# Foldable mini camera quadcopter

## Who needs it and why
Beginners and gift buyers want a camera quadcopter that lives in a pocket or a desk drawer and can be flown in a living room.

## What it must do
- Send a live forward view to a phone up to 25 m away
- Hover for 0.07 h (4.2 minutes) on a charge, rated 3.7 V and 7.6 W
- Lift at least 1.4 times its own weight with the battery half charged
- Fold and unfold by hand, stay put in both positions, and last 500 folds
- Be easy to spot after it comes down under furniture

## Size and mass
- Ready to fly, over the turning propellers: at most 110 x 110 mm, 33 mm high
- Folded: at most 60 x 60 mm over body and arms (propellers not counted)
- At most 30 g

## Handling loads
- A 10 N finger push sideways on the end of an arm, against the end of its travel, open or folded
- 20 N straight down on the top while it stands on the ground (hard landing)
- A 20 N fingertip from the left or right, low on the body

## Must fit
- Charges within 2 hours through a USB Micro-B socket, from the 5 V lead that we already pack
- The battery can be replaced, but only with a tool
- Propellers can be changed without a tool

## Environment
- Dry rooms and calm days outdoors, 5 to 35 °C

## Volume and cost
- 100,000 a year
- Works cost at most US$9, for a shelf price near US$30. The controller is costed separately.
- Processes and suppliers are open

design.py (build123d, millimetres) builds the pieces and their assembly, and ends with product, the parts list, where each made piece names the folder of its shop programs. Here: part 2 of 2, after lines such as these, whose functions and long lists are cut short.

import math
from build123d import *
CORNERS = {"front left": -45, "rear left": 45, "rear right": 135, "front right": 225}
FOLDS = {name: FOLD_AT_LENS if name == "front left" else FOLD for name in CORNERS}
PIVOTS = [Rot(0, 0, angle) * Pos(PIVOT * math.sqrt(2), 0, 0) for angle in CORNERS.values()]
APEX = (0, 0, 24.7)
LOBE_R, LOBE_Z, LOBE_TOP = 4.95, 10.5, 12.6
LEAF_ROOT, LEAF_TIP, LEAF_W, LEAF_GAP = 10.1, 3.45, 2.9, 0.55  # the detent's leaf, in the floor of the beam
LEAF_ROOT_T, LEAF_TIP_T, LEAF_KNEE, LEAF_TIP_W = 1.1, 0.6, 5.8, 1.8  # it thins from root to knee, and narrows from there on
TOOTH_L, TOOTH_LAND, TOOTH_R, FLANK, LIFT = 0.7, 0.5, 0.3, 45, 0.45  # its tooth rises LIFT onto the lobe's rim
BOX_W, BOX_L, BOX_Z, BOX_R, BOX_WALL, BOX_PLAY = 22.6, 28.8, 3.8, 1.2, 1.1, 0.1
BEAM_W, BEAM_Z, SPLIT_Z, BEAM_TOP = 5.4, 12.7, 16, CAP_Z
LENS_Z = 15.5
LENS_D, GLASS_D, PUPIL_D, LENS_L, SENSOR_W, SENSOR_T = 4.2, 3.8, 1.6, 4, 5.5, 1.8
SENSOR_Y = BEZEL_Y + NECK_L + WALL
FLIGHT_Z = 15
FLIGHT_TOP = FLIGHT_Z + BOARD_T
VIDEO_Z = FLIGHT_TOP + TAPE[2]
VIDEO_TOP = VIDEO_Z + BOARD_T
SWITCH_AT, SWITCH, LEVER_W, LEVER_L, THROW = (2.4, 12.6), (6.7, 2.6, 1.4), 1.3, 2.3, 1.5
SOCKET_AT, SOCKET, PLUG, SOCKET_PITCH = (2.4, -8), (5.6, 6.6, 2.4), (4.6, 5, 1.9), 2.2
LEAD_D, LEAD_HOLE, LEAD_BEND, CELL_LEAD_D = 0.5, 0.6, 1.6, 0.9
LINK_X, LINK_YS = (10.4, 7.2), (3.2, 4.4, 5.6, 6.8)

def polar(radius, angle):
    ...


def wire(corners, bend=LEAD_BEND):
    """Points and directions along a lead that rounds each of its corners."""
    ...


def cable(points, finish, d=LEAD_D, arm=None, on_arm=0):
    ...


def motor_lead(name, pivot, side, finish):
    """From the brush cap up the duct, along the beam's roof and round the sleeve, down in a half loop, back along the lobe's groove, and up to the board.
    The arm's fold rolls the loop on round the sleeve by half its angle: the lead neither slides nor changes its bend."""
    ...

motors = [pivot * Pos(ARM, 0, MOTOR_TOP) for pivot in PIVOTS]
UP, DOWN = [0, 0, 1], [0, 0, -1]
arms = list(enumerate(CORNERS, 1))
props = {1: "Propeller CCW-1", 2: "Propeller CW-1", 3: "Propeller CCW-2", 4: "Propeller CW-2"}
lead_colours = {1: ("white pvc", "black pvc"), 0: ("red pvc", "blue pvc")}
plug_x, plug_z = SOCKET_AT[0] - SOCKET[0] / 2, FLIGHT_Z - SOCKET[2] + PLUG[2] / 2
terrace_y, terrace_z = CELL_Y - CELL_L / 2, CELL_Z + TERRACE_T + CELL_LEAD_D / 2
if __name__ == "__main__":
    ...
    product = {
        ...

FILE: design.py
        "joins": [
            *[join for k, _ in arms for join in (
                [f"Motor can-{k}", f"Arm upper-{k}", "press"], [f"Arm lower-{k}", f"Arm upper-{k}", "snap"],
                [f"Foot-{k}", f"Arm lower-{k}", "snap"], [props[k], f"Motor shaft-{k}", "press"])],
            ["Cell pad-1", "Battery box-1", "glue"], ["Cell-1", "Cell pad-1", "glue"], ["Cell pad-2", "Cell-1", "glue"],
            *[[part, "Flight board-1", "solder"] for part in ("USB socket-1", "Switch body-1", "Battery socket-1")],
            ["Battery plug-1", "Battery socket-1", "press"],  # it clicks in, as sold
            ["Barometer foam-1", "Video board-1", "glue"],
            *[[f"Tape pad-{k}", board, "glue"] for k in (1, 2) for board in ("Flight board-1", "Video board-1")],
            ["Flex socket-1", "Video board-1", "solder"],
            ["Lens bezel-1", "Chassis-1", "glue"], ["Camera-1", "Lens bezel-1", "glue"], ["Camera lens-1", "Camera-1", "glue"],
        ],
        "joints": [
            *[{"name": f"{name} fold", "type": "hinge", "on": "body", "moves": f"{name} arm", "at": list((pivot * Pos(0, 0, SPLIT_Z)).position),
               "axis": UP, "range": [-FOLDS[name], 0], "holds_by": [f"Arm lower-{k}", "Chassis-1"]} for (k, name), pivot in zip(arms, PIVOTS)],
            *[{"name": f"{name} spin", "type": "hinge", "on": f"{name} arm", "moves": f"{name} rotor", "at": list(place.position),
               "axis": UP if k % 2 else DOWN} for (k, name), place in zip(arms, motors)],
            {"name": "power", "type": "slide", "on": "body", "moves": "switch", "at": [*SWITCH_AT, FLIGHT_TOP + SWITCH[2] / 2],
             "axis": [1, 0, 0], "range": [-THROW, 0], "holds_by": ["Switch lever-1", "Switch body-1"]},
        ],
        "stops": [stop for k, name in arms for stop in (
            {"joint": f"{name} fold", "at": 0, "between": [f"Arm upper-{k}", "Canopy-1"]},
            {"joint": f"{name} fold", "at": -FOLDS[name], "between": [f"Arm lower-{k}", "Chassis-1"]})],
        # Each leaf is drawn as moulded. It presses 0.7 N in a notch and 1.6 N on the rim: the arm stands firm to 5 mN m and lets go at 10,
        # which is 0.65 N on the pod; a stalled motor pulls 1.6 mN m.
        "limbs": [{"name": f"{name} detent", "of": f"Arm lower-{k}", "range": [0, 5.6],  # its lift, and the arm's end play
                   "box": [[LEAF_TIP - 0.1, -LEAF_W / 2 - 0.1, LOBE_TOP - LIFT - 0.1], [LEAF_ROOT - 0.3, LEAF_W / 2 + 0.1, BEAM_Z + LEAF_ROOT_T + 0.1]],
                   "at": list((pivot * Pos(LEAF_ROOT - 0.3, 0, BEAM_Z + LEAF_ROOT_T / 2)).position), "axis": [*polar(1, CORNERS[name] + 90), 0]}
                  for (k, name), pivot in zip(arms, PIVOTS)],
        "followers": [{"joint": f"{name} detent", "between": [f"{name} detent", "Chassis-1"], "toward": -1} for name in CORNERS],
        # Direct drives: 0.29 mN m and 21,600 rpm in a hover. At full power a half-charged cell sags from 3.7 to 3.05 V (0.21 ohm with its
        # protection, plug and main MOSFET): 0.47 mN m, 27,500 rpm and 10.4 g of thrust each, 1.6 times the weight.
        "drives": [{"joint": f"{name} spin", "by": [f"Motor can-{k}", f"Motor shaft-{k}"], "rated": 0.0003, "peak": 0.00047,
                    "speed": 165000, "brake": False} for k, name in arms],
        "tools": [{"on": "Camera-1", "at": [0, SENSOR_Y - LENS_L, LENS_Z], "payload_kg": 0}],
        "balances": True,
        # Rails: cell 3.7 V, 2.1 A hovering, 3.7 A for the seconds of a climb when full and 7.3 A with all rotors blocked, by two 0.9 leads
        #   and the keyed 8 A plug to the flight board; a 10 milliohm shunt in its return lets the controller cut a blocked motor.
        #   USB 5 V, 0.15 A, to the 4.2 V charger; it wakes the controller, which shows the charge on the green lamp.
        #   Switched 3.7 V behind the main MOSFET, which the slide switch works: off cuts motors, video, lamps and the logic's regulator.
        #   2.8 V, 40 mA: controller, inertial sensor, barometer and radio.
        #   Video board, by four link wires (3.7 V 0.18 A and 0.5 A in bursts, ground, serial out and in): stepped up to 3.6 V,
        #   then 3.3 V for the WiFi chip and 2.8 V for the camera.
        # Each motor (0.85 A, 2.6 A stalled): its own 5 A low-side MOSFET and flyback diode, by two leads through its arm.
        # The camera: 18-way flex to the video board. No brakes or encoders.
        # A drop of hot glue holds each pair of motor leads beside its solder joints, and is not drawn
        "cables": [
            *[motor_lead(name, pivot, side, colour) for (k, name), pivot in zip(arms, PIVOTS) for side, colour in zip((1, -1), lead_colours[k % 2])],
            *[cable(wire([(LINK_X[0], y, FLIGHT_Z + 0.2), (LINK_X[0], y, VIDEO_TOP + LEAD_BEND), (LINK_X[1], y, VIDEO_TOP + LEAD_BEND),
                          (LINK_X[1], y, VIDEO_Z + 0.2)]), colour) for y, colour in zip(LINK_YS, ("red pvc", "black pvc", "yellow pvc", "white pvc"))],
            *[cable(wire([(6, terrace_y + dy / 2, terrace_z), (-7.2, terrace_y + dy / 2, terrace_z), (-7.2, terrace_y + dy / 2, plug_z),
                          (-1.6 - dy / 4, SOCKET_AT[1] + dy, plug_z), (plug_x, SOCKET_AT[1] + dy, plug_z)], 3 * CELL_LEAD_D), colour, CELL_LEAD_D)
              for dy, colour in ((SOCKET_PITCH / 2, "red silicone"), (-SOCKET_PITCH / 2, "black silicone"))],
        ],
        "order": [
            *[step for k, name in arms for step in (
                {"group": f"{name} cup", "steps": [{"put": [f"Arm lower-{k}"]}, {"put": [f"Foot-{k}"], "from": DOWN, "travel": 6}]},
                {"group": f"{name} arm", "steps": [
                    {"put": [f"Arm upper-{k}"]},
                    {"put": [f"Motor can-{k}", f"Motor shaft-{k}"], "from": DOWN, "travel": 16},
                    {"put": [f"@{name} cup"], "from": DOWN, "travel": 14}]})],
            {"group": "video", "steps": [
                {"put": ["Video board-1"]},
                {"put": ["Flex socket-1"], "from": UP, "travel": 6},
                {"put": ["Barometer foam-1"], "from": DOWN, "travel": 6},
                {"put": ["Camera-1", "Camera lens-1", "Camera flex-1"], "from": [0, -1, 0], "travel": 8},
                {"put": ["Lens bezel-1"], "from": [0, -1, 0], "travel": 8}]},
            {"group": "boards", "steps": [
                {"put": ["Flight board-1"]},
                {"put": ["Switch body-1", "Switch lever-1"], "from": UP, "travel": 5},
                {"put": ["USB socket-1", "Battery socket-1"], "from": DOWN, "travel": 5},
                {"put": ["Tape pad-1", "Tape pad-2"], "from": UP, "travel": 5},
                {"put": ["@video"], "from": UP, "travel": 10}]},
            {"group": "battery", "steps": [
                {"put": ["Battery box-1"]},
                {"put": ["Cell pad-1"], "from": UP, "travel": 12},
                {"put": ["Cell-1"], "from": UP, "travel": 12},
                {"put": ["Cell pad-2"], "from": UP, "travel": 12}]},
            {"put": ["Chassis-1"]},
            *[{"put": [f"@{name} arm"], "from": UP, "travel": 16} for _, name in arms],
            {"put": ["@boards"], "from": UP, "travel": 18},  # link wires and motor leads are soldered while the boards are still loose
            {"put": ["Board screw-1", "Board screw-2"], "from": UP, "travel": 16},
            {"put": ["Canopy-1"], "from": UP, "travel": 16},
            {"put": [f"Body screw-{k}" for k, _ in arms], "from": DOWN, "travel": 20},
            {"put": ["Battery plug-1"], "from": DOWN, "travel": 16},  # it hangs on the cell's leads, with the box held beside
            {"put": ["@battery"], "from": DOWN, "travel": 16},
            {"put": ["Box screw-1", "Box screw-2"], "from": DOWN, "travel": 16},
            {"put": list(props.values()), "from": UP, "travel": 8},
        ],
        "show": [
            {"move": {**{f"{name} spin": 30 if k % 2 else -30 for k, name in arms}, "power": -THROW}, "seconds": 0.3},
            {"move": {f"{name} fold": -fold for name, fold in FOLDS.items()}, "seconds": 1.2},
            {"move": {f"{name} fold": 0 for name in CORNERS}, "seconds": 1.3},
            {"move": {"power": 0}, "seconds": 0.3},
            {"light": True, "seconds": 0.3},
            {"move": {f"{name} spin": 2880 for name in CORNERS}, "seconds": 3, "steady": True},
        ],
        "spec": {"grams": 25, "volts": 3.7, "watts": 7.6, "run_hours": 0.07, "loads": [
            *[{"joint": f"{name} fold", "newtons": 10} for name in ("front left", "rear left")],  # a finger on the pod, against its stops
            {"on": "Canopy-1", "newtons": 20, "way": DOWN, "at": list(APEX)},  # a hard landing
            {"on": "Battery box-1", "newtons": 20, "way": [-1, 0, 0], "at": [BOX_W / 2, 0, BOX_Z + 2]}]},  # a fingertip
    }
